Subject: Driverless wafer-pod vehicle with its own arm

Hello,

We supply automation to the machine builders who equip chip factories. They ask us for a driverless vehicle that carries 300 mm wafer pods between machines, and loads and unloads them with its own robot arm. Today people push trolleys. We expect to sell 200 a year, as a premium product.

It has to carry four pods (SEMI E47.1, on pins to SEMI E57) of up to 10 kg each. It must know whether each pod is there, properly seated, and which one it is. The arm must hold 14 kg where it grips the pod, anywhere in its reach. Load ports stand 900 mm above the floor, with the pod's centre up to 500 mm from the vehicle's side, and they talk by SEMI E84 optics.

The aisles are 1.5 m wide. The vehicle must turn round in them, then close up to a port side first. Parking bays measure 1,350 by 800 mm and doors are 2.0 m high. Floor joints can stand 5 mm proud, and we want 0.9 m/s on the level. The floor is raised, so please aim for 280 kg without pods. People work in the same aisles, so ISO 3691-4 applies.

A charge should last four hours of normal work. Our dock gives up to 57 V and 27 A, and we will fit its contacts to your port. This is a cleanroom: no cables outside the arm, and static must drain to the floor.

We will build it in our own sheet-metal and machine shop. There is no money for dies or moulds. We want to repair the arm's joints ourselves, so please don't plan on a complete bought arm.

Kind regards

**Design reasoning**

**What the pod, port and aisle ask**

A pod is 420 mm wide over its handles, 363 mm deep and 346 mm high, with a 142 mm square flange on top. The flange's underside is 338 mm above the pod's base, so at a port the arm works 1,238 mm above the floor. The heaviest case for the arm is 14 kg at full stretch. For the wheels it is a full load, a sideways stop, or the arm stretched out to one side.

**Two storeys round a column**

Four pods on one level need 2 x 363 = 726 mm across, before any gap or sensor, and the bay is only 800 mm wide. The electronics would have no room either. So two pods stand on the deck at 400 mm and two on shelves at 872 mm, on either side of a column that carries the arm. A shallow cabinet stands under the outer edge of each shelf, and each lower pod leaves on the side away from its cabinet. The body repeats after half a turn, so most panels are drawn once and used twice.

**Sideways on four loaded wheels**

Two driven wheels with castors turn on the spot but cannot close up sideways. Steered drive units can, but need a second motor at each wheel. Four 203 mm Mecanum wheels do both with one motor each. The bumper corners sweep a circle of 1.32 m.

These wheels steer properly only while all four press on the floor. Springs at every wheel would let the vehicle lean as the arm reaches out. So one axle is propped rigid, and the other rocks ±2° on a lengthwise pin between two rubber springs. The springs give 2 x 200 N/mm x (150 mm)², or 157 N m a degree. A 5 mm joint under one wheel tilts the axle 0.57° and shifts 90 N m / 0.5 m = 180 N from one wheel to the other.

With the arm out sideways and no pods on board, 322 N m over 3,300 N moves the weight 98 mm. The edge of the three-point support lies 118 mm from the middle. That margin is small, and unevenly loaded pods can use it up. The springs, then the axle's stops, take over from there. On those the edge lies 250 mm out. A sideways stop adds to the lean, so the safety controller keeps the wheels braked until the arm is folded. The arm controller reports this over two channels, from both encoders of every joint, and unfolds the arm only at a standstill.

Each gear motor gives 29 N m, or 286 N at the floor, so four push with 1,140 N. A ramp of 0.2 g with full pods needs about 362 kg x 2 m/s² = 720 N. Standing, a wheel carries about 90 kg of its 250 kg rating, and in a hard sideways stop an estimated 178 kg.

**How high the shoulder, how long the arm**

A lift with a telescopic fork would serve places above one another well, but not four places and ports on both sides. A six-axis arm reaches them all. Its shoulder axis is at 1,321 mm, so the 154 mm shoulder barrel passes 16 mm over the upper pods.

The port does not set the length; the lower pods do. To draw one clear of the shelf above, the wrist must stand 842 mm from the shoulder. The upper arm is 536 mm and the forearm 458 mm, 994 mm together. That move takes about 0.4 m of free floor beside the vehicle. A port may leave only 500 - 198 = 302 mm, so the lower pod on that side has to wait until the vehicle has turned round.

**Torque, joint by joint**

At full stretch the load hangs 536 + 458 + 113 + 262 = 1,369 mm out, which makes 188 N m at the shoulder. The arm's own weight brings that to about 322 N m. The elbow holds about 162 N m, and the first wrist joint 56, or 60 in its worst pose.

Three sizes of strain wave gear, all 120 to 1, serve six joints: two large, one medium, three small. With 80% efficiency the motors hold 346, 173 and 60 N m. Shoulder and elbow thus have only about 7% in hand, on an estimated weight and efficiency. The gears allow a cubic mean of 281, 140 and 51 N m. Every loaded move has an empty one, so the means are 262, 130 and 44 N m. The first wrist joint's motor has no margin in its worst pose, and a larger gear would need a thicker wrist. That motor must therefore be longer, and its barrel with it. At 15 mm instead of 12 it would hold 0.79 N m x 120 x 80% = 76 N m, but how a longer wrist clears a lifted pod has still to be worked out. With a 10 kg pod every joint stays within its gear's mean rating.

Each joint is a cartridge with gear, motor and brake, built on the bench and slid into its link; its drive and output encoder then go in from the rear. That makes it repairable in the customer's shop.

**Holding a pod without a gripper motor**

Powered jaws need a drive and must stay shut when power fails. A plain fork needs neither. Its 4 mm lips and 7 mm noses pass through the 15 mm under the pod's flange, then lift. The noses and two keys in the flange's side notches keep the pod from sliding. A sensor at the crotch sees whether the flange is seated.

**A slit for the scanners**

Two 270° safety scanners on opposite corners see all round, if nothing blocks them. So the body narrows to a waist between 286 and 350 mm height. Its faces stay 20 and 28 mm clear of the scanners' side views, and its corners there are cut at 45°. Bumpers at floor level back the scanners up. But a person lying down is below their view, and a 0.2 g stop from 0.9 m/s takes 0.2 m, against 30 mm of bumper. The scanners must look out below 200 mm, past the wheels and skirts, which may cost width and length.

**Steel below, aluminium above**

At 200 a year, laser-cut and bent sheet needs no tooling. The base is a welded box of 4 mm S235 under a 5 mm S355 top plate, with 8 mm S355 axle cradles. The deck is 12 mm aluminium, and the covers above the skirts are 2 mm aluminium sheet. The column is a welded frame of 40 mm tubes.

Die casting the arm's links would need dies, and milling them from solid would waste most of the block. They are sand-cast in A356, each on one core, with 4.5 or 5 mm barrel walls and machined seats. The same wrist link is used twice. The fork is milled from plate, and round parts are turned.

Motors, reducers, bearings, wheels, battery, scanners and controllers are bought.

**Power, stopping and cables**

The pack holds 48 V x 45 Ah = 2.16 kWh, which allows 540 W on average over four hours. At 27 A it refills in about 1.7 hours. Stop buttons, scanners and bumpers feed a safety controller. It ramps the drives down and opens two contactors in series.

In the arm, two supply cores and a bus cable run from drive to drive through the hollow joints. Static leaves through two drag straps and dissipative rollers.

**Building and servicing it**

The base is welded and coated first, and the axles go in from below as units. The wheels then slide on through arches in the side walls, and come off the same way once skirt and bumper are removed. Two pins locate deck and column; their posts are reamed in one jig after welding. Column, cabinets, shelves, battery and skirts follow, then the arm from its foot outward. The battery draws out of the rear on slides. A separate small battery frees the brakes after a stop, while a button is held. This frees the wheels even with the arm out, so the vehicle must then be pushed slowly.

**Check against the brief**

- Bay: met as drawn in 1,350 by 800 mm, 1,200 mm long over the bumpers and 716 mm wide over the column's scanners, which stand 26 mm outside the bumpers. To be checked again with the lower scanners.
- Doors: met with the arm folded, 1.77 m of 2.0 m.
- Turning in the aisle: met as drawn, 1.32 m of 1.5 m, but the lower scanners may widen the circle, which is to be checked.
- Closing up sideways: met, with the Mecanum wheels.
- Speed: met, 600° a second at the wheel gives 1.06 m/s against 0.9 m/s.
- 5 mm joints: met when driving lengthwise; the rocking axle allows 17 mm between its wheels, and climbing takes about 890 N x 31 mm = 28 N m a wheel, against a peak of 80 N m. Sideways the wheels climb on rollers only 35 mm thick, which is to be tested.
- Four pods, with presence, seating and identity: met, with sensors and a tag reader at every place.
- Ports: reach met, as the wrist needs to stand only 457 mm from the column's axis and the arm has 994 mm. An E84 head faces each side. The arm's paths round its own pods and within the aisle are to be worked out and tested.
- 14 kg: missed until the first wrist joint has its longer motor. Shoulder and elbow must be worked out again with its weight, then all joints tested.
- Mass: missed. The parts add up to an estimated 322 kg, some 42 kg over. Does the buyer's floor take 362 kg with pods, and 178 kg on one wheel? If not, base, skirts and column frame have to be worked out in aluminium; the base alone would save too little.
- Dock: met, with a port for 57 V and 30 A.
- Four hours: not shown; the mean draw in normal work is to be measured, and must stay under 540 W less losses and ageing.
- ISO 3691-4: missed until the scanners look out lower. How the arm stops for people in its reach, and whether the column's scanners may stand outside the bumpers, must be worked out before release; the rest, with the wheel lock, is to be tested.
- Cleanroom: arm cables are inside and static has its path; that path's resistance, and particles from the wheel rollers, drag straps and fans, are to be tested.
- No dies or moulds: met, but the arm's cast links need patterns and a foundry.
- Joints that can be repaired: met, as each cartridge unscrews from its link.
- Price: not costed.

**Open points**

Not yet in the model that follows:

- Lower scanners: needed before release.
- Longer wrist motor: needed before release at 14 kg.
- Lighter base, skirts and column frame: only if the floor needs them.

design.py (build123d, millimetres) builds the pieces and their assembly, and ends with product, the parts list, where each made piece names the folder of its shop programs. Part 1 of 5:

FILE: design.py
"""Wafer-pod carrier: a Mecanum vehicle with four pod places and a six-axis arm on a central column."""
import math
from functools import cache
from types import SimpleNamespace

from build123d import *


# The body is the same after half a turn about z. Its panels and plates take the vehicle's datum (the floor
# under the column's middle) as their origin, are drawn at the front or the left, and are used twice.

# ---- outline
HALF_L, HALF_W, CORNER = 570, 320, 45
SKIN, SEAM_GAP = 2, 1
IN_L, IN_W, IN_CORNER = HALF_L - SKIN, HALF_W - SKIN, CORNER - SKIN
SEAM_X = 467  # between side and end panels
BUMPER_Z, BUMPER_TOP, BUMPER_END, BUMPER_SIDE, BUMPER_SEAM = 24, 52, 600, 332, 480
SKIRT_Z, SKIRT_TOP = 53, 286
NOTCH_X, NOTCH_Y, NOTCH_Z = 423, 180, 249  # room for a corner scanner
SIDE_SLOT_Z, END_SLOT_Y, END_SLOT_Z, SLOT_W, SLOT_H = 210, 250, 140, 22, 77
SONAR_Z, END_SONAR_Y, END_SONAR_Z, SONAR_D, SONAR_M = 205, 182, 117, 30, 18
SCANNER_AT, SCANNER_BOX = (502, -262), 64

# ---- chassis
STEEL, PAN_Z, PAN_RIM = 4, 28, 76
PAN_TOP = PAN_Z + STEEL
ROOF_T, ROOF_TOP = 5, SKIRT_TOP - SKIN
ROOF_Z = ROOF_TOP - ROOF_T
BULKHEAD_X, END_WALL_X, WALL_W = 160, 490, 310
SCANNER_Z = 248
TRAY_T, TRAY_TOP, TRAY_W = 3, 80, 118
SLIDE_L, SLIDE_H, SLIDE_T, SLIDE_BACK, SLIDE_Z = 550, 45, 12.7, 6.5, 110
SHIM = 2  # nominal: each slide is shimmed by 0.5 to 3.5 to a gauge, parallel and 0.4 wider than the pack asks
BATTERY_W, BATTERY_H, BATTERY_Y, BATTERY_Z = BULKHEAD_X - SHIM - SLIDE_T, 175, (-190, 265), TRAY_TOP + 3
THUMB_COLLAR, STRAP_W, STRAP_T = 12, 20, 3
PLUG_Z, GUIDE_PIN_X, NOSE = 30, 32, (46, 26, 18)
# The pins stand in the vehicle's socket: across, up, diameter, length. The short ones, for data and interlock, close last and open first.
BATTERY_PINS = [(x, 0, 8, 14) for x in (-14, 14)] + [(x, y, 2, 8) for x in (-3, 3) for y in (-4, 4)]

# ---- wheels and axles
WHEEL_R, WHEEL_X, WHEEL_Y, WHEEL_W = 101.5, 360, 250, 90
ROLLERS, ROLLER_CIRCLE, ROLLER_L, ROLLER_PIN = 9, 84, 88, 10
AXLE_T, AXLE_BEND, CHEEK_Y, CRADLE_W, CRADLE_Z = 8, 15, 186, 110, 215
PIVOT_Z, PIVOT_D, BUSH_D, HANGER_IN, PROP_Y, PROP_D = 190, 20, 23, 57, 150, 25
RIB_X, RIB_H, HORN_Y, HORN_GAP = 45, 30, 145, 5
BUFFER_D, BUFFER_SQUEEZE = 32, 6
BUFFER_H = ROOF_Z - CRADLE_Z - AXLE_T + BUFFER_SQUEEZE  # free
ARCH_R, ARCH_FOOT, PILLAR_X = WHEEL_R + 1.5, 84, 232  # the opening that a wheel comes out through
PIVOT_L, PIVOT_BORE = 2 * (HANGER_IN + AXLE_T) + 0.4, PIVOT_D + 0.04
GEARBOX, SPIGOT, GEARBOX_PCD, WHEEL_SHAFT, KEY = 90, 60, 100, 22, 6
WHEEL_OUT = WHEEL_Y - CHEEK_Y
HUB_FACE = 17  # the end washer's seat, from the wheel's middle

# ---- waist and deck
WAIST_X, WAIST_Y, WAIST_SEAM_X, WAIST_CUT_Y, WAIST_SCREW_Z, WAIST_TAB_X = 480, 232, 350, 122, 317, 180
SPACER, SPACER_STEP = 30, 7
PILOT_D, PILOT_POST_D, PILOT_AT, PILOT_PIN_L, PILOT_DEEP, PILOT_LAND = 12, 25, (92, -85), 45, 22, 2
PILOT_HOLE = PILOT_D + 0.1  # in deck and column foot; along the pins' line the diamond pin leaves 0.3 each way
DECK_T, DECK_TOP, BAND_Z, BAND_STEP = 12, 400, 350, 372
DECK_Z = DECK_TOP - DECK_T
FISH, FISH_STEP = 30, 7.5  # the plate behind a seam

# ---- column, cabinets and shelves
COLUMN_X, COLUMN_SEAM_Z, PANEL_TOP, ARM_Z, ARM_PLATE_T = 114, 880, 1123, 1156, 20
POST, POST_X, POST_Y, FRAME_T, TAB, TAB_L = 40, 92, 282, 8, 16, 50
HEAD_TOP = ARM_Z - ARM_PLATE_T
TAB_X, TAB_STEP, TAB_END = COLUMN_X - SKIN - TAB / 2, 8, 19
TAB_LEVELS = (DECK_TOP + TAB_L / 2, 620, COLUMN_SEAM_Z, HEAD_TOP - TAB_L / 2)
RAIL_Z, RAIL_T = 842, 6
GEAR_PLATE_Y, GEAR_PLATE_T, GEAR_X, GEAR_ROWS = 174, 3, 33, (558, 698, 798)  # the switchgear, behind the rear column door
CONTROL_D, CONTROL_Z, CONTROL_DEEP = 22.3, 935, 45  # on the rear of the column
CABINET_SEAM, CABINET_Y, CABINET_TOP, CABINET_WALL = -132, -154, 866, 3
RING_T, RING_W = 15, 20
RING_LEVELS = (DECK_TOP, CABINET_TOP - RING_T)
WIDE_DOOR, NARROW_DOOR = (-512, -161, 424, 823), (-110, 92, 432, 850)  # openings: x0, x1, z0, z1
DOOR_GAP, HINGE_IN, HINGE_DEEP = 1.5, 8, 6
DOOR_OPEN, STAY_R, STAY_W, STAY_T, DOOR_STOP_IN = 100, 110, 14, 5, 53
WIDE_LATCH, NARROW_LATCH, LATCH_W, LATCH_H, LATCH_AXIS = (-465, 620), (-65, 638), 28, 124, 48
SHELF_T, SHELF_Y, BEAM_Y, BEAM_T = 6, 110, 95, 3
SHELF_TOP = CABINET_TOP + SHELF_T
PLATE_T, PLATE_OFF, PLATE_POST_D = 5, 9, 7.1  # electrical plate
PLATE_Y = CABINET_Y - CABINET_WALL - PLATE_OFF - PLATE_T
BOARD_L, BOARD_W, BOARD_T, BOARD_OFF = 100, 80, 1.6, 10
BOARD_HOLES = [(sx * 45, sy * 35) for sx in (-1, 1) for sy in (-1, 1)]
BRIDGE_AT, BRIDGE_W, BRIDGE_L, BRIDGE_H = (-72, -222), 80, 144, 36

# ---- cable ways, each lined with a grommet: width, height, corner radius
ROOF_SLOT, WAIST_SLOT, SHELF_SLOT, CABINET_SLOT, LINING = (80, 172, 15), (32, 14, 7), (64, 14, 7), (40, 160, 15), 1.5
LOOM, POWER_SLOT = (44, 44, 22), (130, 44, 10)

# ---- pod places
POD_X, UPPER_POD_Y, LOWER_POD_Y = 335, -100, 75
CARRIER_T, POD_LIFT = 6, 10
PIN_D, PIN_H, PIN_THREAD = 12, 13, 8.5  # SEMI E57 kinematic pins
PINS = [(80, -115), (80, 115), (-120, 0)]
RFID_AT, SEAT_SENSORS = (-50, 0), [(30, -35), (30, 35)]
POD_SHELL, POD_TOP, POD_FLANGE_Z, POD_FLANGE, POD_FLANGE_T = 23, 323, 338, 142, 8  # SEMI E47.1

# ---- arm
SHOULDER_H, UPPER_ARM, FOREARM, WRIST_OFF, WRIST_LEN, FLANGE_LEN = 165, 536, 458, 156, 106, 113
UPPER_ANGLE = 45  # back from upright; the forearm lies level
UPPER_Y, FORE_Y = -174, -50  # planes of the two links
CONE_D, FORE_D = (144, 114), 88
FOOT_D, FOOT_H, FOOT_T, FOOT_PCD = 212, 79, 14, 178
FOOT_DOWEL_DEEP = 10
SHOULDER_BRANCH, ELBOW_MOUTH_Y, WRIST_BRANCH = 97, -112, 58
JOINT_GAP, CARRIER_FLANGE, SEAT_RING, SEAL_W, CAP_WALL, CAP_SPIGOT, CORD = 1, 4, 18, 5, 3, 11, 1.5
WAVE_H, WAVE_T, TUBE_BEARING_W, RING_H, READ_GAP, TUBE_STOP, CLOCK_PIN = 1.4, 0.3, 4, 3.5, 0.6, 1, 3
RING_WEB, LOCK_RING_H, TUBE_PITCH, TUBE_THREAD_L, TUBE_SLOT_W, TUBE_SLOT_OFF = 2, 2.5, 0.5, 3.5, 3, 1  # the output encoder's seat
BRIDGE_GAP, TRANSISTOR_H, HEAT_PAD, HEAT_ANGLE = 1.5, 1.1, (8, 20, 0.5), 36
SLIM_PLUG, DRIVE_PLUG_H, BRAKE_LEAD, BEND = (4, 7), 5, 2, 3.6  # BEND: a cable's least radius, in diameters
LEAD_IN = 0.7  # on the bores of the cast links
TOOL_PCD, TOOL_PILOT, TOOL_DOWEL = 50, 31.5, 6.01  # ISO 9409-1-50-4-M6
PRESS = -0.02  # on a reamed hole, for an m6 dowel
SLIP = 0.02  # an F7 hole, which takes an m6 dowel by hand
SLOT_PLAY, SLOT_SPARE = 0.04, 1  # across and along the radial slot that takes a dowel's free end
SOCKET_PLAY = 0.15  # of an output flange in its link, before 0.03 of anodising; the radial screws centre the link
RING_PRESS = -0.01  # for thin rings
DOWEL_PRESS = 6 + PRESS
TOOL_ROOM, TOOL_FLOOR, CAMERA_LEAD_Z, CAMERA_LEAD_D = 58, 12, -25, 9
TOOL_FLAT, TOOL_FLAT_L = 41.5, 52  # opposite the camera
CAMERA_X, CAMERA_W, CAMERA_Z = 81, 58, (-65, 56)
FORK_L, FORK_ROOT, FORK_W, FORK_CROTCH, FORK_THROAT, FORK_GAP, FORK_SEAT = 342, 70, 170, 170, 184, 122, 262
BLADE_X, WEDGE_L, WEDGE_X, WEDGE_RIB, FORK_END = (-26, 1), 72, 25, 23, 12
FORK_LIP, FORK_NOSE, FORK_PLAY, COVER_T, PAD_W = 4, 7, 3, 2, 11  # lip and nose pass the 15 mm under a pod's flange
PAD_L, PAD_T, PAD_LIP = 12, 5, (3, 15)
FORK_KEY_D, FORK_KEY_THREAD = 7, 5.6
RAIL_NOTCH_Z, RAIL_NOTCH_L, RAIL_NOTCH_DEEP = 204, 24, 5


def joint_size(**given):
    """The sizes of one joint along its axis: z = 0 is the reducer's seat, +z its output side. Inside sizes."""
    j = SimpleNamespace(**given)
    j.lip = j.out_z - 2
    j.mouth = j.lip + JOINT_GAP
    j.rotor_z = -j.input_z - 1
    j.stack_z = j.rotor_z - 2
    j.web_z = j.stack_z - j.stack - j.coil - 2.5
    j.brake_z = j.web_z - j.bearing[2] - 1
    j.board_z = j.brake_z - j.post
    j.end = j.cap - j.back
    j.room = j.d / 2 - j.wall
    j.cap_seat = j.room + 1.5
    j.tail = j.bearing[0]
    j.race_z = j.brake_z + WAVE_H
    j.bridge_z = j.board_z - BOARD_T - BRIDGE_GAP - TUBE_BEARING_W
    j.ring_seat = j.bridge_z - 0.5
    j.ring_z = j.ring_seat - RING_H
    j.tube_end = j.ring_seat - RING_WEB - LOCK_RING_H
    j.loop = j.board / 2 + 2.5  # where the motor's and the brake's leads pass the drive's rim
    j.ring = j.tube_bearing + 7
    j.floor = j.out_z + j.hub[0]
    return j


BIG = dict(bearing=(25, 37, 7), bore=20, flats=23, tube=17, tube_bearing=23, wall=5, cap=12, round=8, supply_plug=(6, 12))
LARGE = joint_size(d=154, flange=147, flange_t=11, pcd=132, screw=(5, 25), body=115, depth=32.5, out_z=25, out_d=97, out_pcd=72,
                   out_screw=(5, 16), input_z=39.5, input_d=54, input_pcd=45, input_screw=(4, 35), hollow=(36, 44), sleeve=121,
                   stator=(100, 76), rotor_bore=62, stack=25, coil=6, post=25, back=159, socket=138, hub=(17, 7, 106), radial=(12, 6, 16),
                   dowel=(8, 16), dowel_pcd=(84, 120), brake=(80, 20, 70, 25), post_circle=92, board=104,
                   lead=2.6, lead_circle=90, lead_hole=14, motor_plug=(6, 12), **BIG)
MEDIUM = joint_size(d=122, flange=115, flange_t=9, pcd=102, screw=(4, 20), body=90, depth=27.5, out_z=21, out_d=76, out_pcd=57,
                    out_screw=(4, 12), input_z=33.5, input_d=42, input_pcd=35.5, input_screw=(3, 30), hollow=(29, 35), sleeve=94,
                    stator=(85, 63), rotor_bore=51, stack=18, coil=5, post=20, back=115, socket=108, hub=(15, 6, 74), radial=(8, 5, 16),
                    dowel=(6, 12), dowel_pcd=(65, 96), brake=(62, 14, 52, 20), post_circle=72, board=86,
                    lead=2.2, lead_circle=73, lead_hole=12, motor_plug=(5, 10), **BIG)
SMALL = joint_size(d=90, flange=84, flange_t=7, pcd=74, screw=(3, 16), body=64, depth=28.5, out_z=20, out_d=54, out_pcd=40,
                   out_screw=(3, 10), input_z=35.5, input_d=32, input_pcd=25.5, input_screw=(3, 25), hollow=(19, 24), sleeve=68,
                   stator=(60, 43), rotor_bore=33, stack=12, coil=4, post=15, back=98, socket=78, hub=(11, 5, 52), radial=(8, 4, 12),
                   dowel=(4, 10), dowel_pcd=(46, 66), bearing=(17, 26, 5), bore=13, flats=15.5, tube=12, tube_bearing=18, brake=(47, 11, 39, 16),
                   post_circle=54, board=66, wall=4.5, cap=10, round=6, supply_plug=(5, 7), lead=1.6, lead_circle=51, lead_hole=9, motor_plug=SLIM_PLUG)
SIZES = {"large": LARGE, "medium": MEDIUM, "small": SMALL}  # the three wrist barrels share one length

DRIVER_HOLE = 14  # for a straight driver
CLEAR = {3: 3.4, 4: 4.5, 5: 5.5, 6: 6.6, 8: 9, 10: 11}
CAP_HEAD = {3: 5.5, 4: 7, 5: 8.5, 6: 10, 8: 13, 10: 16}
CLINCH = {4: (5.4, 7.9, 2), 5: (6.4, 8.7, 2), 6: (8.7, 11, 4)}  # self-clinching nuts: shank, body, height
PITCH = {3: 0.5, 4: 0.7, 5: 0.8, 6: 1, 8: 1.25, 10: 1.5, 12: 1, 18: 1}
UP, DOWN = (Align.CENTER, Align.CENTER, Align.MIN), (Align.CENTER, Align.CENTER, Align.MAX)
HERE, TURN = Location(), Rot(0, 0, 180)


# ---------------------------------------------------------------- places
def frame(origin, z, x):
    return Location(Plane(origin, x_dir=x, z_dir=z))


def front(x, z, y=-HALF_W):
    return frame((x, y, z), (0, -1, 0), (1, 0, 0))


def rear(x, z, y=HALF_W):
    return frame((x, y, z), (0, 1, 0), (-1, 0, 0))


def left(y, z, x=-HALF_L):
    return frame((x, y, z), (-1, 0, 0), (0, -1, 0))


def right(y, z, x=HALF_L):
    return frame((x, y, z), (1, 0, 0), (0, 1, 0))


def under(x, y, z):
    return frame((x, y, z), (0, 0, -1), (1, 0, 0))


def both(places):
    return [turn * p for turn in (HERE, TURN) for p in places]


def within(places, inner):
    return [p * q for p in places for q in inner]


def circle(d, n, z, start=0, down=False):
    return [Rot(0, 0, start + 360 * k / n) * (under if down else Pos)(d / 2, 0, z) for k in range(n)]


def grid(x, y, z, down=False):
    return [(under if down else Pos)(sx * x, sy * y, z) for sx in (-1, 1) for sy in (-1, 1)]


def ears(span, z):
    return [Pos(0, s * span / 2, z) for s in (-1, 1)]


def radial(j, flush=False):
    """The countersunk screws that hold a link on a joint's output flange. A link's neck is flush with the barrel, or 1 mm in."""
    n, r = j.radial[0], j.d / 2 - (not flush) - 0.4
    return [Rot(0, 0, 360 * (k + 0.5) / n) * right(0, j.out_z + (j.hub[0] + 1) / 2, r) for k in range(n)]


def gear_dowel(j):
    """The pilot centres a flange on its reducer, and one dowel in a radial slot clocks it. The twelve 12.9 screws carry the torque by friction:
    650, 320 and 130 N m in the three sizes, against peaks of 430, 204 and 70.."""
    return Rot(0, 0, 15) * Pos(j.dowel_pcd[0] / 2, 0, j.out_z + j.hub[1])


def link_dowel(j):
    """It clocks a link on its flange in the same way, and bears the peak torque by itself at under 170 MPa; the radial screws take up its play."""
    return Rot(0, 0, 360 / j.radial[0]) * Pos(j.dowel_pcd[1] / 2, 0, j.floor)


def clock_pin(j):
    """It turns a joint's plugs toward its link's cable way."""
    return Pos(-j.pcd / 2, 0, -CARRIER_FLANGE)


SHOULDER_Z = ARM_Z + SHOULDER_H
LEAN = Vector(-math.sin(math.radians(UPPER_ANGLE)), 0, math.cos(math.radians(UPPER_ANGLE)))
ELBOW_X, ELBOW_Z = UPPER_ARM * LEAN.X, SHOULDER_Z + UPPER_ARM * LEAN.Z
WRIST_X = ELBOW_X + FOREARM
WRIST_SEAT = WRIST_LEN - WRIST_BRANCH - SMALL.mouth  # from a wrist link's branch to its reducer's seat
J1 = frame((0, 0, ARM_Z + FOOT_H + LARGE.mouth), (0, 0, -1), (0, -1, 0))
J2 = frame((0, -SHOULDER_BRANCH - LARGE.mouth, SHOULDER_Z), (0, 1, 0), LEAN)
J3 = frame((ELBOW_X, ELBOW_MOUTH_Y - MEDIUM.mouth, ELBOW_Z), (0, 1, 0), -LEAN)
J4 = frame((WRIST_X, -WRIST_OFF + WRIST_BRANCH + SMALL.mouth, ELBOW_Z), (0, -1, 0), (-1, 0, 0))
J5 = frame((WRIST_X + WRIST_SEAT, -WRIST_OFF, ELBOW_Z), (1, 0, 0), (0, 1, 0))
J6 = frame((WRIST_X + WRIST_LEN, -WRIST_OFF, ELBOW_Z - WRIST_SEAT), (0, 0, -1), (-1, 0, 0))
TOOL_Z = FLANGE_LEN - WRIST_SEAT
FLANGE = J6 * TURN * Pos(0, 0, TOOL_Z)
# The output sides, turned so that each flange's dowel meets the solid side of its link.
OUT = (J1, J2 * Rot(0, 0, 180 + UPPER_ANGLE), J3 * Rot(0, 0, 180 - UPPER_ANGLE), J4 * TURN, J5 * Rot(0, 0, -90), J6 * TURN)

# ---- base
SIDE_SKIRT_SCREWS = [front(x, 60) for x in (7 - SEAM_X, -180, 180, SEAM_X - 7)] + [front(9 - SEAM_X, 262), front(SEAM_X - 9, 233)]
END_SKIRT_SCREWS = [left(y, 68) for y in (-222, 0, 222)] + [front(-SEAM_X - 9, z) for z in (60, 262)] + [rear(-SEAM_X - 9, z) for z in (60, 233)]
SIDE_BUMPER_SCREWS = [front(x, 44, -IN_W - 4) for x in (-456, -230, 0, 230, 456)]
END_BUMPER_SCREWS = [left(y, 44, -IN_L - 4) for y in (-170, 170)]
HATCH_SCREWS = [rear(x, z, HALF_W + SKIN) for x in (-176, 176) for z in (110, 240)]
SEAM_SONARS = [front(x, SONAR_Z, -IN_W) for x in (-SEAM_X, SEAM_X)]
END_SONARS = [left(y, END_SONAR_Z) for y in (-END_SONAR_Y, END_SONAR_Y)]
END_CAMERAS = [left(y, 197) for y in (-140, 140)]
DOCK_WINDOW, CHARGE_PORT = front(224, 234), front(205, 137)
SCANNER = Pos(*SCANNER_AT, SCANNER_Z) * Rot(0, 0, 45)
SCANNER_SCREWS, SCANNER_LEAD = [under(24, 0, -STEEL), under(-26, 0, -STEEL)], SCANNER * Pos(0, -18, 0)
ROOF_PORTS = grid(228, 116, ROOF_TOP)
COVER_SCREWS = [Pos(x, -WAIST_Y - 14, SKIRT_TOP) for x in (-420, 0, 330)] + [Pos(10 - IN_L, 120, SKIRT_TOP)]
TRAY_SCREWS = [Pos(sx * 140, y, PAN_TOP + TRAY_T) for sx in (-1, 1) for y in (-270, 270)]
BATTERY_SCREWS = [Pos(x, 283, TRAY_TOP) for x in (-90, 90)]
SLIDE = left(0, SLIDE_Z, BULKHEAD_X - SHIM)
SLIDE_SCREWS = [under(x, 0, -STEEL - SHIM) for x in (-195, -115, 115, 195)]  # driven through the end wall's windows
SHIMS = [Pos(p.position.X, 0, -SHIM) for p in SLIDE_SCREWS]
RUNNER_SCREWS = [under(x, 0, SLIDE_BACK + 0.2) for x in (-160, 0, 160)]
SOCKET = Pos(0, BATTERY_Y[0] - 22, TRAY_TOP) * Rot(0, 0, 90)
MAIN_FUSE, ISOLATOR = Pos(0, -272, TRAY_TOP) * Rot(0, 0, 90), rear(-220, 205)  # behind the front skirt; in the rear one
UNIT_Z = 162  # of the units behind each end skirt
WHEEL_DRIVES, END_HUB = [right(y, UNIT_Z, END_WALL_X + STEEL) for y in (-62, 62)], right(0, UNIT_Z, END_WALL_X + STEEL)
SOCKET_EARS, SWITCH_EARS, DRIVE_EARS, HUB_EARS = ears(100, 4), ears(84, 4), ears(164, 4), ears(160, 4)
TRAY_UNIT_SCREWS = within([SOCKET], SOCKET_EARS) + within([MAIN_FUSE], SWITCH_EARS)
WALL_WINDOW, WINDOW_Y, CLAMP_Y, CLAMP_BORES = (110, 140, 20), 155, 132, (8, 4, 7, 5)  # a wheel drive's supply, a sonar's lead, motor and encoder cables
CABLE_CLAMPS = [right(y, UNIT_Z, END_WALL_X + STEEL) for y in (-CLAMP_Y, CLAMP_Y)]
LOWER_SPLITTER = Pos(-296, 75, ROOF_TOP)
EARTH_STRAP = Pos(-20, -60, PAN_Z)  # under the battery tray
STRAP_SCREW = EARTH_STRAP * under(0, 0, -STRAP_T - 1)
BUMPER_LEADS, LEAD_SLEEVE = [right(110, 44, IN_L), front(472, 44, -IN_W)], 6.4
AXLE = Pos(WHEEL_X, 0, 0)
GEAR_SEATS = [front(0, WHEEL_R, -CHEEK_Y) * TURN, rear(0, WHEEL_R, CHEEK_Y)]
GEAR_SCREWS = circle(GEARBOX_PCD, 4, AXLE_T, 45)
BLOCK_SCREWS, HANGER_SCREWS = grid(35, 24, CRADLE_Z + AXLE_T), grid(26, 40, ROOF_TOP)
PROP_SCREWS = [Pos(0, y, ROOF_TOP) for y in (-PROP_Y, PROP_Y)]
PROP_FOOT_SCREWS = [under(0, y, CRADLE_Z) for y in (-PROP_Y, PROP_Y)]

# ---- waist and deck
WAIST_POSTS = [(SPACER / 2 - WAIST_X, SPACER / 2 - WAIST_Y), (WAIST_SEAM_X, SPACER / 2 - WAIST_Y), (SPACER / 2 - WAIST_X, WAIST_CUT_Y - 22)]
WAIST_SIDE_SCREWS = [front(x, WAIST_SCREW_Z, -WAIST_Y - SKIN) for x in (WAIST_POSTS[0][0] + SPACER_STEP, -WAIST_TAB_X, WAIST_TAB_X, WAIST_SEAM_X - SPACER_STEP)]
WAIST_END_SCREWS = [left(y, WAIST_SCREW_Z, -WAIST_X - SKIN) for x, y in WAIST_POSTS[::2]] + [rear(-WAIST_SEAM_X - SPACER_STEP, WAIST_SCREW_Z - 2 * TAB_STEP, WAIST_Y + SKIN)]
WAIST_TABS = [Pos(x, TAB / 2 - WAIST_Y, WAIST_SCREW_Z - TAB_STEP) for x in (-WAIST_TAB_X, WAIST_TAB_X)]
DECK_SCREWS = [Pos(x, y, DECK_TOP) for x, y in WAIST_POSTS]
WAIST_LEAD_Z = 369
WAIST_SIDE_LEAD, WAIST_END_LEAD = front(190, WAIST_LEAD_Z, -WAIST_Y - SKIN), left(40, WAIST_LEAD_Z, -WAIST_X - SKIN)
COLUMN_SCREWS, PILOTS = grid(88, 200, DECK_TOP + FRAME_T), both([Pos(*PILOT_AT, ROOF_TOP)])
WELD_NUTS = [under(p.position.X, p.position.Y, ROOF_Z) for p in both(DECK_SCREWS) + COLUMN_SCREWS]
LOOM_Y = -204
LOOM_HOLE, POWER_HOLE = Pos(-33, LOOM_Y - 3, DECK_TOP + FRAME_T), Pos(0, -LOOM_Y, DECK_TOP + FRAME_T)
EDGE_Z = DECK_TOP - DECK_T / 2
END_BAND_SCREWS = [left(y, EDGE_Z) for y in (-222, -82, 82, 222)] + [front(-SEAM_X - 9, EDGE_Z), rear(-SEAM_X - 9, EDGE_Z)]
SIDE_BAND_SCREWS = [front(x, EDGE_Z) for x in (293, SEAM_X - 9)]
BAND_FISHES = [front(x, BAND_STEP, -IN_W) for x in (-451, -188, 96)]
SEAM_FISH = front(CABINET_SEAM, 623, -IN_W)
FISH_LOW, FISH_HIGH = Pos(-FISH_STEP, -FISH_STEP, SKIN), Pos(FISH_STEP, FISH_STEP, SKIN)
BAND_LAMP = front(224, 369)

# ---- column
TABS = [Pos(x, -IN_W + TAB / 2, z) for x in (-TAB_X, TAB_X) for z in TAB_LEVELS]
LOWER_PANEL_SCREWS = [front(TAB_X, TAB_LEVELS[0] - TAB_STEP), front(TAB_X, TAB_LEVELS[1] + TAB_STEP)] + [front(x, COLUMN_SEAM_Z - TAB_STEP) for x in (-TAB_X, TAB_X)]
UPPER_PANEL_SCREWS = [front(x, z) for x in (-TAB_X, TAB_X) for z in (COLUMN_SEAM_Z + TAB_STEP, TAB_LEVELS[3] - TAB_STEP)]
SIDE_PANEL_SCREWS = [left(s * (IN_W - TAB / 2), z, -COLUMN_X) for s in (-1, 1) for z in (*TAB_LEVELS[1::2], COLUMN_SEAM_Z + TAB_END)] + [left(IN_W - TAB / 2, TAB_LEVELS[0], -COLUMN_X)]
COLUMN_CAMERA, COLUMN_SCANNER, STATUS_PANEL = front(0, 1107), front(0, 1047), left(-187, 1023, -COLUMN_X)
COLUMN_CAMERA_SCREWS = [Pos(x, 0, 0) for x in (-60, 60)]
COLUMN_SCANNER_SCREWS = [under(x, 0, -SKIN) for x in (-35, 35)]
CONTROLLER = Pos(0, 0, DECK_TOP + FRAME_T)
CONTROLLER_EARS = grid(45, 158, 4)
RAIL, COLUMN_HUB = under(-POST_X - POST / 2, 0, RAIL_Z + POST / 2), Pos(6 - POST_X, -130, RAIL_Z + POST / 2)
DISTRIBUTOR, FEEDS, FIRST_CONTACTOR, SECOND_CONTACTOR, CHARGE_CONTACTOR, PRECHARGE = [rear(x, z, GEAR_PLATE_Y) for z in GEAR_ROWS for x in (-GEAR_X, GEAR_X)]
CONTACTORS = [FIRST_CONTACTOR, SECOND_CONTACTOR, CHARGE_CONTACTOR]
SWITCHGEAR_SCREWS = within([DISTRIBUTOR, FEEDS], DRIVE_EARS) + within(CONTACTORS + [PRECHARGE], SWITCH_EARS)
BRAKE_SUPPLY = Pos(0, 260, 0) * COLUMN_HUB
RELEASE_BUTTON, RELEASE_SELECTOR, RESET_BUTTON = CONTROLS = [rear(x, CONTROL_Z) for x in (-45, 0, 45)]
ARM_PLATE_SCREWS = grid(POST_X, POST_Y, ARM_Z) + grid(POST_X, 95, ARM_Z)
FOOT_SCREWS, FOOT_DOWELS = circle(FOOT_PCD, 4, FOOT_T, 45), circle(FOOT_PCD, 2, 0, 90)
BEACON, ANTENNA = Pos(25, -270, ARM_Z), Pos(100, -150, ARM_Z)
BRIDGE, BRIDGE_SCREWS = Pos(*BRIDGE_AT, ARM_Z), [Pos(s * 34, s * 30, BRIDGE_H - 5) for s in (-1, 1)]
E84_SCREWS = [Pos(x, -45, BRIDGE_H) for x in (-16, 16)]
E84_LEAD = BRIDGE * Pos(14, 10, 0)
WIRELESS, WIRELESS_EARS = Pos(-20, 168, ARM_Z), ears(100, 4)

# ---- cabinet
RING_SKIN_SCREWS = [front(x, RING_T / 2) for x in (-490, -315, CABINET_SEAM - 10)] + [left(y, RING_T / 2) for y in (-170, -249)]
RING_PANEL_SCREW = front(CABINET_SEAM + 8, RING_T / 2)
RING_WALL_SCREWS = [rear(x, RING_T / 2, CABINET_Y) for x in (-520, -160)]
RINGS = [Pos(0, 0, z) for z in RING_LEVELS]
SILL_SCREWS = [Pos(x, y, RING_T) for x, y in ((-460, -308), (-210, -308), (-127, -240))]
HEAD_SCREWS = [Pos(x, y, RING_T + SHELF_T) for x, y in ((-420, -308), (-240, -308), (-558, -210))]
WALL_FLANGE_SCREW = left(-170, 631)
SCREEN, FILTER_FAN, STOP_BUTTON = front(-327, 647), front(-334, 497), left(-228, 795)
LATCH_STUDS = [under(22, y, 0) for y in (-45, 20)]
PLATE_POSTS = [front(x, z, CABINET_Y - CABINET_WALL) for x in (-525, -155) for z in (455, 815)]
BIG_UNIT, SMALL_UNIT, IO_BOARD = front(-400, 590, PLATE_Y), front(-215, 730, PLATE_Y), front(-225, 530, PLATE_Y - BOARD_OFF)
BIG_EARS, SMALL_EARS = grid(70, 110, 4), ears(124, 4)
CABINET_PORT, SHELF_PORT = left(-239, 640, -COLUMN_X), rear(-345, 839, CABINET_Y)
UPPER_SPLITTER = front(-400, 765, PLATE_Y) * Rot(0, 0, 90)
IO_PLUGS = {"host": (-38, 12), "lower": (38, -14), "upper": (24, 32), "fan": (-38, -16)}

# ---- shelves and pod places
BEAM_SCREWS = [Pos(x, BEAM_Y - 18, SHELF_TOP) for x in (-200, -340, -480)]
BEAM_END_SCREWS = [left(y, RAIL_Z, -COLUMN_X - BEAM_T) for y in (BEAM_Y - 22, BEAM_Y - 44)]
EDGE_RAIL_X, EDGE_RAIL_Y = -564, (-148, 100)  # under the left shelf only
EDGE_RAIL_SCREWS = [Pos(EDGE_RAIL_X + 15, y, SHELF_TOP) for y in (-125, -40, 45)]
UPPER_PLACE = Pos(-POD_X, UPPER_POD_Y, SHELF_TOP)
LOWER_PLACE = Pos(-POD_X, LOWER_POD_Y, DECK_TOP) * Rot(0, 0, -90)
CARRIER_SCREWS = [Pos(x, y, CARRIER_T) for x in (-140, 125) for y in (-140, 140)]
PIN_SCREWS = [under(*p, 0) for p in PINS]
UPPER_BLOCKS = [Pos(x, y, SHELF_TOP) * Rot(0, 0, a) for x in (-535, -143) for y, a in ((-286, 0), (86, 180))]
LOWER_BLOCKS = [Pos(x, y, DECK_TOP) * Rot(0, 0, a) for x in (-535, -160) for y, a in ((-120, 0), (264, 180))]
BLOCK_SCREW = Pos(0, 10, 11)

# ---- hand
TOOL_SCREWS, TOOL_PIN = circle(TOOL_PCD, 4, FORK_END, 45), Pos(TOOL_PCD / 2, 0, 0)
CAMERA_SCREWS = [right(0, z, SMALL.d / 2 + 12) for z in (-34, -15)]
WEDGE_SCREWS = [left(y, 30, BLADE_X[1] - 5) for y in (-8, 8)]
WEDGE_DOWELS = [left(y, 40, BLADE_X[1] - 5) for y in (-22, 22)]
FORK_COVER_SCREWS = [left(s * y, z, BLADE_X[0]) for s in (-1, 1) for y, z in ((38, 26), (74, 150), (32, 82))]
FORK_PADS = [right(s * (FORK_W - PAD_W) / 2, z, BLADE_X[1]) * Rot(0, 0, 90 - 90 * s) for s in (-1, 1) for z in (FORK_CROTCH + 4, FORK_SEAT - 24, FORK_L - 34)]
FORK_SENSOR = left(17.5, FORK_CROTCH - 2, BLADE_X[1] - 5)
SENSOR_SCREWS = [Pos(0, y, 4) for y in (-14, -23)]  # behind its head
SENSOR_BEAM = FORK_SENSOR.position.X - (BLADE_X[0] + FORK_LIP + POD_FLANGE_T / 2)  # level with the middle of a seated pod's flange
FORK_KEYS = [right(s * (POD_FLANGE / 2 - 1), FORK_SEAT, BLADE_X[0] + FORK_LIP) for s in (-1, 1)]  # in the flange's side notches
FORK_KEY_SCREWS = within(FORK_KEYS, [under(0, 0, -FORK_LIP)])
FLANK_HOLES = ((36, 4), (88, 8), (116, 5), (144, 8))  # along the fork, and diameter
TIP_HOLES = [side(-4, FORK_L - 16, s * FORK_W / 2) for s, side in ((-1, front), (1, rear))]
TOOL_POSTS, TOOL_BOARD = [under(0, y, -TOOL_FLOOR) for y in (-21.5, 21.5)], under(0, 0, -TOOL_FLOOR - BOARD_OFF)
TOOL_PLUGS = [Pos(x, y, BOARD_T + DRIVE_PLUG_H) for x, y in ((0, -3.8), (0, 3.8), (9, 0))]  # keyed: supply, bus, camera
SENSOR_LEAD_X = -11


# ---------------------------------------------------------------- features
def outline(points, plane=Plane.XY):
    """A closed outline; a point's third number rounds its corner, or chamfers it if negative."""
    with BuildSketch(plane) as sketch:
        turn = sum(a[0] * b[1] - a[1] * b[0] for a, b in zip(points, points[1:] + points[:1]))
        Polygon(*[p[:2] for p in points[::1 if turn > 0 else -1]], align=None)
        for p in points:
            if len(p) > 2 and p[2]:
                corner = sketch.vertices().sort_by_distance((p[0], p[1], 0))[0]
                fillet(corner, p[2]) if p[2] > 0 else chamfer(corner, -p[2])
    return sketch.sketch


def strip(points, t, r, plane=Plane.XY):
    """The section of a sheet bent at right or obtuse angles with inside radius r. It lies left of the line."""
    ways = [(Vector(b) - Vector(a)).normalized() for a, b in zip(points, points[1:])]
    line, back = [], []
    for k, p in enumerate(points):
        a, b = ways[max(k - 1, 0)], ways[min(k, len(ways) - 1)]
        turn = a.cross(b).Z
        q = Vector(p) + Vector(-a.Y - b.Y, a.X + b.X) * (t / (1 + a.dot(b)))
        line.append((*p, 0 if abs(turn) < 1e-9 else r + t * (turn > 0)))
        back.append((q.X, q.Y, 0 if abs(turn) < 1e-9 else r + t * (turn < 0)))
    return outline(line + back[::-1], plane)


def level(z):
    return Plane.XY.offset(z)


def across_y(y):
    """Sketches in x and z, which extrude toward -y."""
    return Plane.XZ.offset(-y)


def across_x(x):
    """Sketches in y and z, which extrude toward +x."""
    return Plane.YZ.offset(x)


def block(x0, x1, y0, y1, z0, z1, mode=Mode.ADD):
    with Locations(((x0 + x1) / 2, (y0 + y1) / 2, (z0 + z1) / 2)):
        Box(abs(x1 - x0), abs(y1 - y0), abs(z1 - z0), mode=mode)


def disc(d, z0, z1, mode=Mode.ADD, at=(HERE,)):
    with Locations(*[p * Pos(0, 0, min(z0, z1)) for p in at]):
        Cylinder(d / 2, abs(z1 - z0), align=UP, mode=mode)


def holes(places, d, depth, start=0):
    disc(d, -start, -depth, Mode.SUBTRACT, places)


def countersunk(places, m, depth):
    """Holes for ISO 10642 screws."""
    holes(places, CLEAR[m], depth)
    with Locations(*within(places, [Pos(0, 0, 1)])):
        Cone(m / 2, 1.12 * m + 1, 0.62 * m + 1, align=DOWN, mode=Mode.SUBTRACT)


def pad(places, w, h, r, z0, z1, mode=Mode.ADD):
    """Rectangles with round corners, from z0 to z1 at each place."""
    for p in places:
        with BuildSketch(Plane(p * Pos(0, 0, z0))) as shape:
            if 2 * r == w == h:
                Circle(r)
            elif 2 * r >= min(w, h):
                SlotOverall(max(w, h), min(w, h), rotation=0 if w > h else 90)
            else:
                RectangleRounded(w, h, r)
        extrude(shape.sketch, z1 - z0, mode=mode)


def windows(places, w, h, r, depth=SKIN):
    pad(places, w, h, r, -depth, 0, Mode.SUBTRACT)


def dowel_slot(place, d, z0, z1):
    """It lies along the place's x, so that it takes up any error in the dowel's distance from the pilot."""
    pad([place], d + SLOT_SPARE, d + SLOT_PLAY, (d + SLOT_PLAY) / 2, z0, z1, Mode.SUBTRACT)


def spun(points, mode=Mode.ADD):
    """A turned shape from its half section (radius, z)."""
    revolve(outline(points, Plane.XZ), Axis.Z, mode=mode)


# ---------------------------------------------------------------- chassis
def make_floor_pan():
    """One of two halves, welded along the middle. Its side spans two wheels in arches: with skirt and bumper off, a wheel slides straight out."""
    bend, end, stagger, low = 2 * STEEL, 255, 40, SCANNER_Z - STEEL
    x, y, inner, outer = END_WALL_X + STEEL, IN_W - bend, WHEEL_X - ARCH_FOOT, WHEEL_X + ARCH_FOOT
    with BuildPart() as pan:
        well = [(172, 0), (172, -175, 10), (250, -175, 10), (250, -end, 10), (inner, -285, 10), (inner, -y)]  # the axle comes in from below
        extrude(outline(well + [(-p[0], *p[1:]) for p in well[::-1]], level(PAN_Z)), STEEL)
        for s in (-1, 1):
            seam = -s * stagger
            floor = [(470, seam), (470, -end, 10), (outer, -285, 10), (outer, -y), (x, -y), (IN_L - bend, -end), (IN_L - bend, seam)]
            extrude(outline([(s * p[0], *p[1:]) for p in floor], level(PAN_Z)), STEEL)
            rim = [(s * IN_L, PAN_RIM), (s * IN_L, PAN_Z), (s * (IN_L - 2 * bend), PAN_Z)]
            extrude(strip(rim[::-s], STEEL, STEEL, across_y(seam)), end + seam)
        extrude(strip([(-IN_W, ROOF_Z), (-IN_W, PAN_Z), (1 - y, PAN_Z)], STEEL, STEEL, across_x(-x)), 2 * x)
        pillar = [(PILLAR_X + 22, ROOF_Z), (PILLAR_X + 22, 163), (PILLAR_X, 135), (PILLAR_X, PAN_RIM, 10)]
        with BuildSketch(across_y(20 - IN_W)) as openings:
            add(outline(pillar + [(-p[0], *p[1:]) for p in pillar[::-1]]))
            add(outline([(NOTCH_X, ROOF_Z), (NOTCH_X, low), (x, low), (x, ROOF_Z)]))
            with Locations((-WHEEL_X, WHEEL_R), (WHEEL_X, WHEEL_R)):
                Circle(ARCH_R)
                Rectangle(2 * ARCH_FOOT, WHEEL_R, align=(Align.CENTER, Align.MAX))
                with Locations((0, SIDE_SLOT_Z - WHEEL_R)):
                    SlotOverall(SLOT_H + 4, SLOT_W + 4, rotation=90)
        extrude(openings.sketch, 20, mode=Mode.SUBTRACT)
        holes(both(SIDE_SKIRT_SCREWS + END_SKIRT_SCREWS + SIDE_BUMPER_SCREWS + END_BUMPER_SCREWS), 4, 9)
        holes(SEAM_SONARS, SONAR_M + 0.5, STEEL)
        holes(TRAY_SCREWS, 4, TRAY_T + STEEL)
        disc(5, 0, STEEL, Mode.SUBTRACT, [EARTH_STRAP])  # its seat is masked from the coat
        holes(both(BUMPER_LEADS), 7, STEEL)
        holes(within([SCANNER * Pos(0, 0, PAN_TOP - low)], within(SCANNER_SCREWS, [Pos(0, 0, STEEL)])), 11, STEEL)  # for a straight driver
    return pan.part


def make_bulkhead():
    with BuildPart() as wall:
        block(BULKHEAD_X, BULKHEAD_X + STEEL, -WALL_W, WALL_W, PAN_TOP, ROOF_Z)
        windows([right(y, 197, BULKHEAD_X + STEEL) for y in (-200, 0, 200)], 160, 110, 20, STEEL)
        holes(within([SLIDE], SLIDE_SCREWS), CLEAR[5], STEEL)
    return wall.part


def make_end_wall():
    low = SCANNER_Z - STEEL
    with BuildPart() as wall:
        extrude(outline([(-WALL_W, PAN_TOP), (WALL_W, PAN_TOP), (WALL_W, ROOF_Z), (-NOTCH_Y, ROOF_Z), (-NOTCH_Y, low), (-WALL_W, low)], across_x(END_WALL_X)), STEEL)
        windows([right(y, UNIT_Z, END_WALL_X + STEEL) for y in (-WINDOW_Y, WINDOW_Y)], *WALL_WINDOW, STEEL)
        holes(within(WHEEL_DRIVES, DRIVE_EARS) + within([END_HUB], HUB_EARS), 4, 10)
    return wall.part


def make_scanner_seat():
    with BuildPart() as seat:
        x, y = SEAM_X - 27, -NOTCH_Y - 10
        extrude(outline([(x, -IN_W), (IN_L - 2, -IN_W, IN_CORNER + 2), (IN_L - 2, y, 5), (x, y, 5)], level(SCANNER_Z - STEEL)), STEEL)
        holes(within([SCANNER], SCANNER_SCREWS), CLEAR[5], STEEL)
        holes([SCANNER_LEAD], 14, STEEL)
    return seat.part


def roof_outline(z):
    half = [(-IN_L, -IN_W, IN_CORNER), (NOTCH_X, -IN_W), (NOTCH_X, -NOTCH_Y, 10), (IN_L, -NOTCH_Y)]
    return outline(half + [(-p[0], -p[1], *p[2:]) for p in half], level(z))


def make_top_plate():
    with BuildPart() as roof:
        extrude(roof_outline(ROOF_Z), ROOF_T)
        windows(ROOF_PORTS, *ROOF_SLOT, ROOF_T)
        windows(both([Pos(120, 25, ROOF_TOP)]), 50, 150, 20, ROOF_T)
        windows([Pos(0, 0, ROOF_TOP)], 130, 280, 20, ROOF_T)
        windows(both([Pos(525, 60, ROOF_TOP)]), 44, 400, 15, ROOF_T)
        windows(both([Pos(x, -282, ROOF_TOP) for x in (-300, 0, 300)]), 190, 40, 15, ROOF_T)
        holes(within(TRAY_SCREWS, [Pos(0, 0, ROOF_TOP - PAN_TOP - TRAY_T)]), DRIVER_HOLE, ROOF_T)
        holes(PILOTS, PILOT_D, ROOF_T)
        holes(both(within([LOWER_SPLITTER], HUB_EARS) + COVER_SCREWS), 4, 10)
        holes(both(within([AXLE], HANGER_SCREWS + PROP_SCREWS)), CLEAR[8], ROOF_T)
        disc(CLEAR[8], -ROOF_T, 0, Mode.SUBTRACT, WELD_NUTS)
    return roof.part


def make_battery_tray():
    with BuildPart() as tray:
        hat = [(-154, PAN_TOP), (-TRAY_W, PAN_TOP), (-TRAY_W, TRAY_TOP - TRAY_T), (TRAY_W, TRAY_TOP - TRAY_T), (TRAY_W, PAN_TOP), (154, PAN_TOP)]
        extrude(strip(hat, TRAY_T, TRAY_T, across_y(300)), 604)
        windows([Pos(0, y, TRAY_TOP) for y in (-70, 145)], 150, 180, 20, TRAY_T)
        holes(TRAY_SCREWS, CLEAR[4], TRAY_T)
        holes(BATTERY_SCREWS, CLINCH[6][0], 10)
        holes(TRAY_UNIT_SCREWS, CLINCH[4][0], 10)
    return tray.part


# ---------------------------------------------------------------- axles
def make_axle_cradle():
    y, top = CHEEK_Y + AXLE_T, CRADLE_Z + AXLE_T
    with BuildPart() as cradle:
        extrude(strip([(y, WHEEL_R - 52), (y, top), (-y, top), (-y, WHEEL_R - 52)], AXLE_T, AXLE_BEND, across_x(-CRADLE_W / 2)), CRADLE_W)
        fillet(cradle.edges().filter_by(Axis.Y).group_by(Axis.Z)[0], 12)
        disc(SPIGOT + 0.3, 0, AXLE_T, Mode.SUBTRACT, GEAR_SEATS)
        holes(within(GEAR_SEATS, GEAR_SCREWS) + BLOCK_SCREWS + PROP_FOOT_SCREWS, CLEAR[8], AXLE_T)
    return cradle.part


def make_cradle_rib():
    y, z = CHEEK_Y - AXLE_BEND, CRADLE_Z + AXLE_T
    with BuildPart() as rib:
        top = ROOF_Z - HORN_GAP  # the horns end the rocking axle's travel
        half = [(y, z), (y, z + AXLE_T), (HORN_Y, top), (HORN_Y - 20, top), (HORN_Y - 45, z + RIB_H, 10)]
        extrude(outline(half + [(-p[0], *p[1:]) for p in half[::-1]], across_x(RIB_X)), AXLE_T)
    return rib.part


def make_axle_hanger():
    x = HANGER_IN + AXLE_T
    with BuildPart() as hanger:
        extrude(strip([(x, PIVOT_Z - 28), (x, ROOF_Z), (8, ROOF_Z)], AXLE_T, AXLE_BEND, across_y(60)), 120)
        fillet(hanger.edges().filter_by(Axis.X).group_by(Axis.Z)[0], 35)
        holes([right(0, PIVOT_Z, x)], PIVOT_BORE, AXLE_T)
        holes(HANGER_SCREWS, 8, ROOF_T + AXLE_T)
    return hanger.part


def make_pivot_block():
    with BuildPart() as piece:
        block(-CRADLE_W / 2, CRADLE_W / 2, -35, 35, PIVOT_Z - 25, CRADLE_Z)
        holes([right(0, PIVOT_Z, CRADLE_W / 2)], BUSH_D, CRADLE_W)
        holes(BLOCK_SCREWS, 8, AXLE_T + 22)
    return piece.part


def make_pivot_pin():
    with BuildPart() as pin:
        spun([(0, 0), (PIVOT_D / 2, 0, -1), (PIVOT_D / 2, -PIVOT_L, -1), (0, -PIVOT_L)])
        holes([HERE, under(0, 0, -PIVOT_L)], 8, 21)
    return pin.part


def make_axle_prop():
    h = ROOF_Z - CRADLE_Z - AXLE_T
    with BuildPart() as prop:
        spun([(0, 0), (PROP_D / 2, 0, -0.5), (PROP_D / 2, h, -0.5), (0, h)])
        holes([Pos(0, 0, h), under(0, 0, 0)], 8, 20)
    return prop.part


# ---------------------------------------------------------------- skirts
def end_wrap(z):
    x = -SEAM_X - SEAM_GAP / 2
    return strip([(x, HALF_W), (-HALF_L, HALF_W), (-HALF_L, -HALF_W), (x, -HALF_W)], SKIN, IN_CORNER, level(z))


def seam_sonar_notches():
    disc(SONAR_D + 1, 0, SKIN, Mode.SUBTRACT, both(SEAM_SONARS))

def make_end_skirt():
    with BuildPart() as skirt:
        extrude(end_wrap(SKIRT_Z), SKIRT_TOP - SKIRT_Z)
        block(-HALF_L, 0, NOTCH_Y, HALF_W, NOTCH_Z, SKIRT_TOP, Mode.SUBTRACT)
        windows([left(y, END_SLOT_Z) for y in (-END_SLOT_Y, END_SLOT_Y)], SLOT_W, SLOT_H, SLOT_W / 2)
        windows(END_CAMERAS, *DEPTH_CAMERA)
        holes(END_SONARS, SONAR_M + 0.5, SKIN)
        seam_sonar_notches()
        holes(END_SKIRT_SCREWS, CLEAR[4], SKIN)
    return skirt.part


def make_side_skirt(back=False):
    x = SEAM_X - SEAM_GAP / 2
    with BuildPart() as skirt:
        extrude(outline([(-x, SKIRT_Z), (x, SKIRT_Z), (x, NOTCH_Z), (NOTCH_X, NOTCH_Z), (NOTCH_X, SKIRT_TOP), (-x, SKIRT_TOP)], across_y(-IN_W)), SKIN)
        windows([front(u, SIDE_SLOT_Z) for u in (-WHEEL_X, WHEEL_X)], SLOT_W, SLOT_H, SLOT_W / 2)
        seam_sonar_notches()
        holes(SIDE_SKIRT_SCREWS, CLEAR[4], SKIN)
        if back:  # the battery comes out here
            windows([front(0, BATTERY_Z + BATTERY_H / 2)], 2 * BULKHEAD_X + 8, BATTERY_H + 10, 5)
            windows([TURN * ISOLATOR], *MAIN_SWITCH)
            holes(within([TURN], HATCH_SCREWS), CLINCH[4][0], 2 * SKIN)
        else:
            windows([DOCK_WINDOW], *DOCK_SENSOR)
            windows([CHARGE_PORT], *PORT)
    return skirt.part


def make_battery_hatch():
    with BuildPart() as hatch:
        pad([rear(0, 172)], 376, 208, 8, 0, SKIN)
        holes(HATCH_SCREWS, CLEAR[4], SKIN)
    return hatch.part


def make_top_cover():
    """One of two angles; they end at the scanners' notches."""
    x, y, tip = WAIST_X + SKIN + 1, WAIST_Y + SKIN + 1, 10
    slant = WAIST_X + WAIST_CUT_Y + SKIN + 1.5  # beside the waist's cut corners, x and y add up to this
    with BuildPart() as cover:
        extrude(outline([(-IN_L, -IN_W, IN_CORNER), (NOTCH_X, -IN_W), (NOTCH_X, -NOTCH_Y - tip), (slant - NOTCH_Y - tip, -NOTCH_Y - tip), (slant - y, -y), (-x, -y),
                         (-x, slant - x), (-NOTCH_X - tip, slant - NOTCH_X - tip), (-NOTCH_X - tip, NOTCH_Y), (-IN_L, NOTCH_Y)], level(ROOF_TOP)), SKIN)
        holes(COVER_SCREWS, CLEAR[4], SKIN)
    return cover.part


# ---------------------------------------------------------------- waist and deck
def square_tube(side, wall, z0, z1):
    pad([HERE], side, side, wall + 1, z0, z1)
    pad([HERE], side - 2 * wall, side - 2 * wall, 1, z0, z1, Mode.SUBTRACT)


def make_deck_spacer():
    with BuildPart() as spacer:
        square_tube(SPACER, 4, ROOF_TOP, DECK_Z)
        seats = [front(s * SPACER_STEP, WAIST_SCREW_Z - drop, -SPACER / 2) for s, drop in ((-1, 0), (1, 0), (1, 2 * TAB_STEP))]
        holes(seats + [left(0, WAIST_SCREW_Z, -SPACER / 2)], 4, 4)
    return spacer.part


def make_pilot_post(bored=True):
    """Welded into the top plate. Both posts are drilled and reamed in one jig after all welding, so their pins stand upright and on pitch."""
    spigot, r, top = PILOT_D / 2 - 0.1, PILOT_POST_D / 2, DECK_Z - ROOF_TOP
    with BuildPart() as post:
        spun([(0, -ROOF_T), (spigot, -ROOF_T, -0.5), (spigot, 0), (r, 0, -0.5), (r, top, -0.5), (0, top)])
        if bored:
            holes([Pos(0, 0, top)], PILOT_D + PRESS, PILOT_DEEP)
    return post.part


def make_waist_side():
    with BuildPart() as panel:
        block(6 - WAIST_X, WAIST_SEAM_X - SEAM_GAP / 2, -WAIST_Y - SKIN, -WAIST_Y, SKIRT_TOP + 0.5, DECK_Z - 0.5)
        holes(WAIST_SIDE_SCREWS, CLEAR[4], SKIN)
        windows([WAIST_SIDE_LEAD], *WAIST_SLOT)
    return panel.part


def make_waist_end():
    x, y = -WAIST_X - SKIN, WAIST_Y + SKIN
    with BuildPart() as panel:
        extrude(strip([(-WAIST_SEAM_X - SEAM_GAP / 2, y), (x + y - WAIST_CUT_Y, y), (x, WAIST_CUT_Y), (x, 6 - WAIST_Y)], SKIN, SKIN, level(SKIRT_TOP + 0.5)), DECK_Z - SKIRT_TOP - 1)
        holes(WAIST_END_SCREWS, CLEAR[4], SKIN)
        windows([WAIST_END_LEAD], *WAIST_SLOT)
    return panel.part


def loom_ways(depth):
    windows([LOOM_HOLE], *LOOM, depth)
    windows([POWER_HOLE], *POWER_SLOT, depth)


def make_deck():
    with BuildPart() as deck:
        pad([HERE], 2 * IN_L, 2 * IN_W, IN_CORNER, DECK_Z, DECK_TOP)
        windows(both([LOWER_PLACE]), 230, 230, 25, DECK_T)
        windows([Pos(0, 0, DECK_TOP)], 130, 290, 25, DECK_T)
        loom_ways(FRAME_T + DECK_T)
        holes(both(DECK_SCREWS) + COLUMN_SCREWS, CLEAR[8], FRAME_T + DECK_T)
        disc(PILOT_HOLE, 0, DECK_TOP - ROOF_TOP, Mode.SUBTRACT, PILOTS)
        holes(both(END_BAND_SCREWS + SIDE_BAND_SCREWS), 4, 14)
        holes(both(within(RINGS[:1], SILL_SCREWS) + within([LOWER_PLACE], CARRIER_SCREWS) + within(LOWER_BLOCKS, [BLOCK_SCREW])), 5, 30)
        holes(both(LOWER_BLOCKS), 7, DECK_T)
    return deck.part


def make_end_band():
    with BuildPart() as band:
        extrude(end_wrap(BAND_Z), DECK_TOP - BAND_Z)
        windows([left(0, 373)], 126, 26, 9)
        windows([left(150, 373)], 100, 26, 9)
        holes(END_BAND_SCREWS, CLEAR[4], SKIN)
    return band.part


def make_side_band():
    x, step, low = SEAM_X - SEAM_GAP / 2, COLUMN_X + SEAM_GAP, BAND_STEP - SEAM_GAP / 2
    with BuildPart() as band:
        extrude(outline([(-x, BAND_Z), (319, BAND_Z), (319, 381, 3), (431, 381, 3), (431, BAND_Z), (x, BAND_Z), (x, DECK_TOP), (step, DECK_TOP), (step, low), (-x, low)], across_y(-IN_W)), SKIN)
        windows([BAND_LAMP], *LAMP)
        holes(SIDE_BAND_SCREWS + within(BAND_FISHES, [FISH_LOW]), CLEAR[4], SKIN)
    return band.part


def make_fish_plate():
    with BuildPart() as plate:
        pad([HERE], FISH, FISH, 3, -STEEL, 0)
        holes([FISH_LOW, FISH_HIGH], 4, SKIN + STEEL)
    return plate.part


# ---------------------------------------------------------------- column
def make_column_foot():
    top = DECK_TOP + FRAME_T
    with BuildPart() as plate:
        block(-POST_X - POST / 2, POST_X + POST / 2, -POST_Y - POST / 2, POST_Y + POST / 2, DECK_TOP, top)
        windows([CONTROLLER], 130, 250, 25, FRAME_T)
        loom_ways(FRAME_T)
        holes(COLUMN_SCREWS + grid(POST_X, POST_Y, top), CLEAR[8], FRAME_T)
        disc(PILOT_HOLE, 0, top - ROOF_TOP, Mode.SUBTRACT, PILOTS)
        holes(within([CONTROLLER], CONTROLLER_EARS), 5, 14)
    return plate.part


def make_column_head():
    with BuildPart() as plate:
        block(-POST_X - POST / 2, POST_X + POST / 2, -POST_Y - POST / 2, POST_Y + POST / 2, HEAD_TOP - FRAME_T, HEAD_TOP)
        windows([Pos(0, 0, HEAD_TOP)], 140, 570, 15, FRAME_T)
        holes(both([ANTENNA * Pos(-4, 0, 0)]), 16, ARM_PLATE_T + FRAME_T)
        holes(ARM_PLATE_SCREWS, 8, ARM_PLATE_T + FRAME_T)
    return plate.part


def make_column_post():
    with BuildPart() as post:
        square_tube(POST, 2, DECK_TOP + FRAME_T, HEAD_TOP - FRAME_T)
    return post.part


def make_column_rail():
    y = POST_Y - POST / 2
    with BuildPart() as rail:
        extrude(outline([(0, 0), (POST, 0), (POST, RAIL_T), (RAIL_T, RAIL_T), (RAIL_T, POST), (0, POST)], across_y(y)), 2 * y)
        holes(within([RAIL.inverse()], BEAM_END_SCREWS), 6, BEAM_T + SKIN + RAIL_T)
        holes(within([RAIL.inverse()], within([COLUMN_HUB, BRAKE_SUPPLY], HUB_EARS)), 4, 4 + RAIL_T)
    return rail.part


def make_switchgear_plate():
    """It stands on the column's foot, and its two ears are welded under the rails."""
    low, top, x = DECK_TOP + FRAME_T, RAIL_Z + POST / 2 - RAIL_T, POST_X - POST / 2
    half = [(x - 4, low), (x - 4, top - 12, 4), (x + 20, top - 12), (x + 20, top)]
    with BuildPart() as plate:
        extrude(outline(half + [(-p[0], *p[1:]) for p in half[::-1]], across_y(GEAR_PLATE_Y)), GEAR_PLATE_T)
        windows([rear(0, low + 32, GEAR_PLATE_Y)], 100, 40, 10, GEAR_PLATE_T)
        windows([DISTRIBUTOR, FEEDS], 36, 120, 10, GEAR_PLATE_T)
        holes(SWITCHGEAR_SCREWS, 4, 4 + GEAR_PLATE_T)
    return plate.part


def make_panel_tab():
    with BuildPart() as tab:
        Box(TAB, TAB, TAB_L)
        holes([front(0, z, -TAB / 2) for z in (-TAB_STEP, TAB_STEP)] + [left(0, z, -TAB / 2) for z in (-TAB_END, 0, TAB_END)], 4, 10)
    return tab.part


def make_arm_plate():
    top = Pos(0, 0, ARM_Z)
    with BuildPart() as plate:
        pad([HERE], 2 * COLUMN_X, 2 * HALF_W, 4, HEAD_TOP, ARM_Z)
        holes([top], 60, ARM_PLATE_T)
        countersunk(ARM_PLATE_SCREWS, 8, ARM_PLATE_T)
        holes(within([top], FOOT_SCREWS), 10, 40)
        holes(within([top], FOOT_DOWELS), DOWEL_PRESS, ARM_PLATE_T)
        holes([BEACON] + both([ANTENNA]), 12, ARM_PLATE_T)
        holes(within(both([BRIDGE]), BRIDGE_SCREWS) + within([WIRELESS], WIRELESS_EARS), 4, 60)
        holes(both([E84_LEAD]) + [WIRELESS], 14, ARM_PLATE_T)
    return plate.part


def door_opening(door, gap=0):
    x0, x1, z0, z1 = door
    return [front((x0 + x1) / 2, (z0 + z1) / 2)], x1 - x0 - 2 * gap, z1 - z0 - 2 * gap, 2
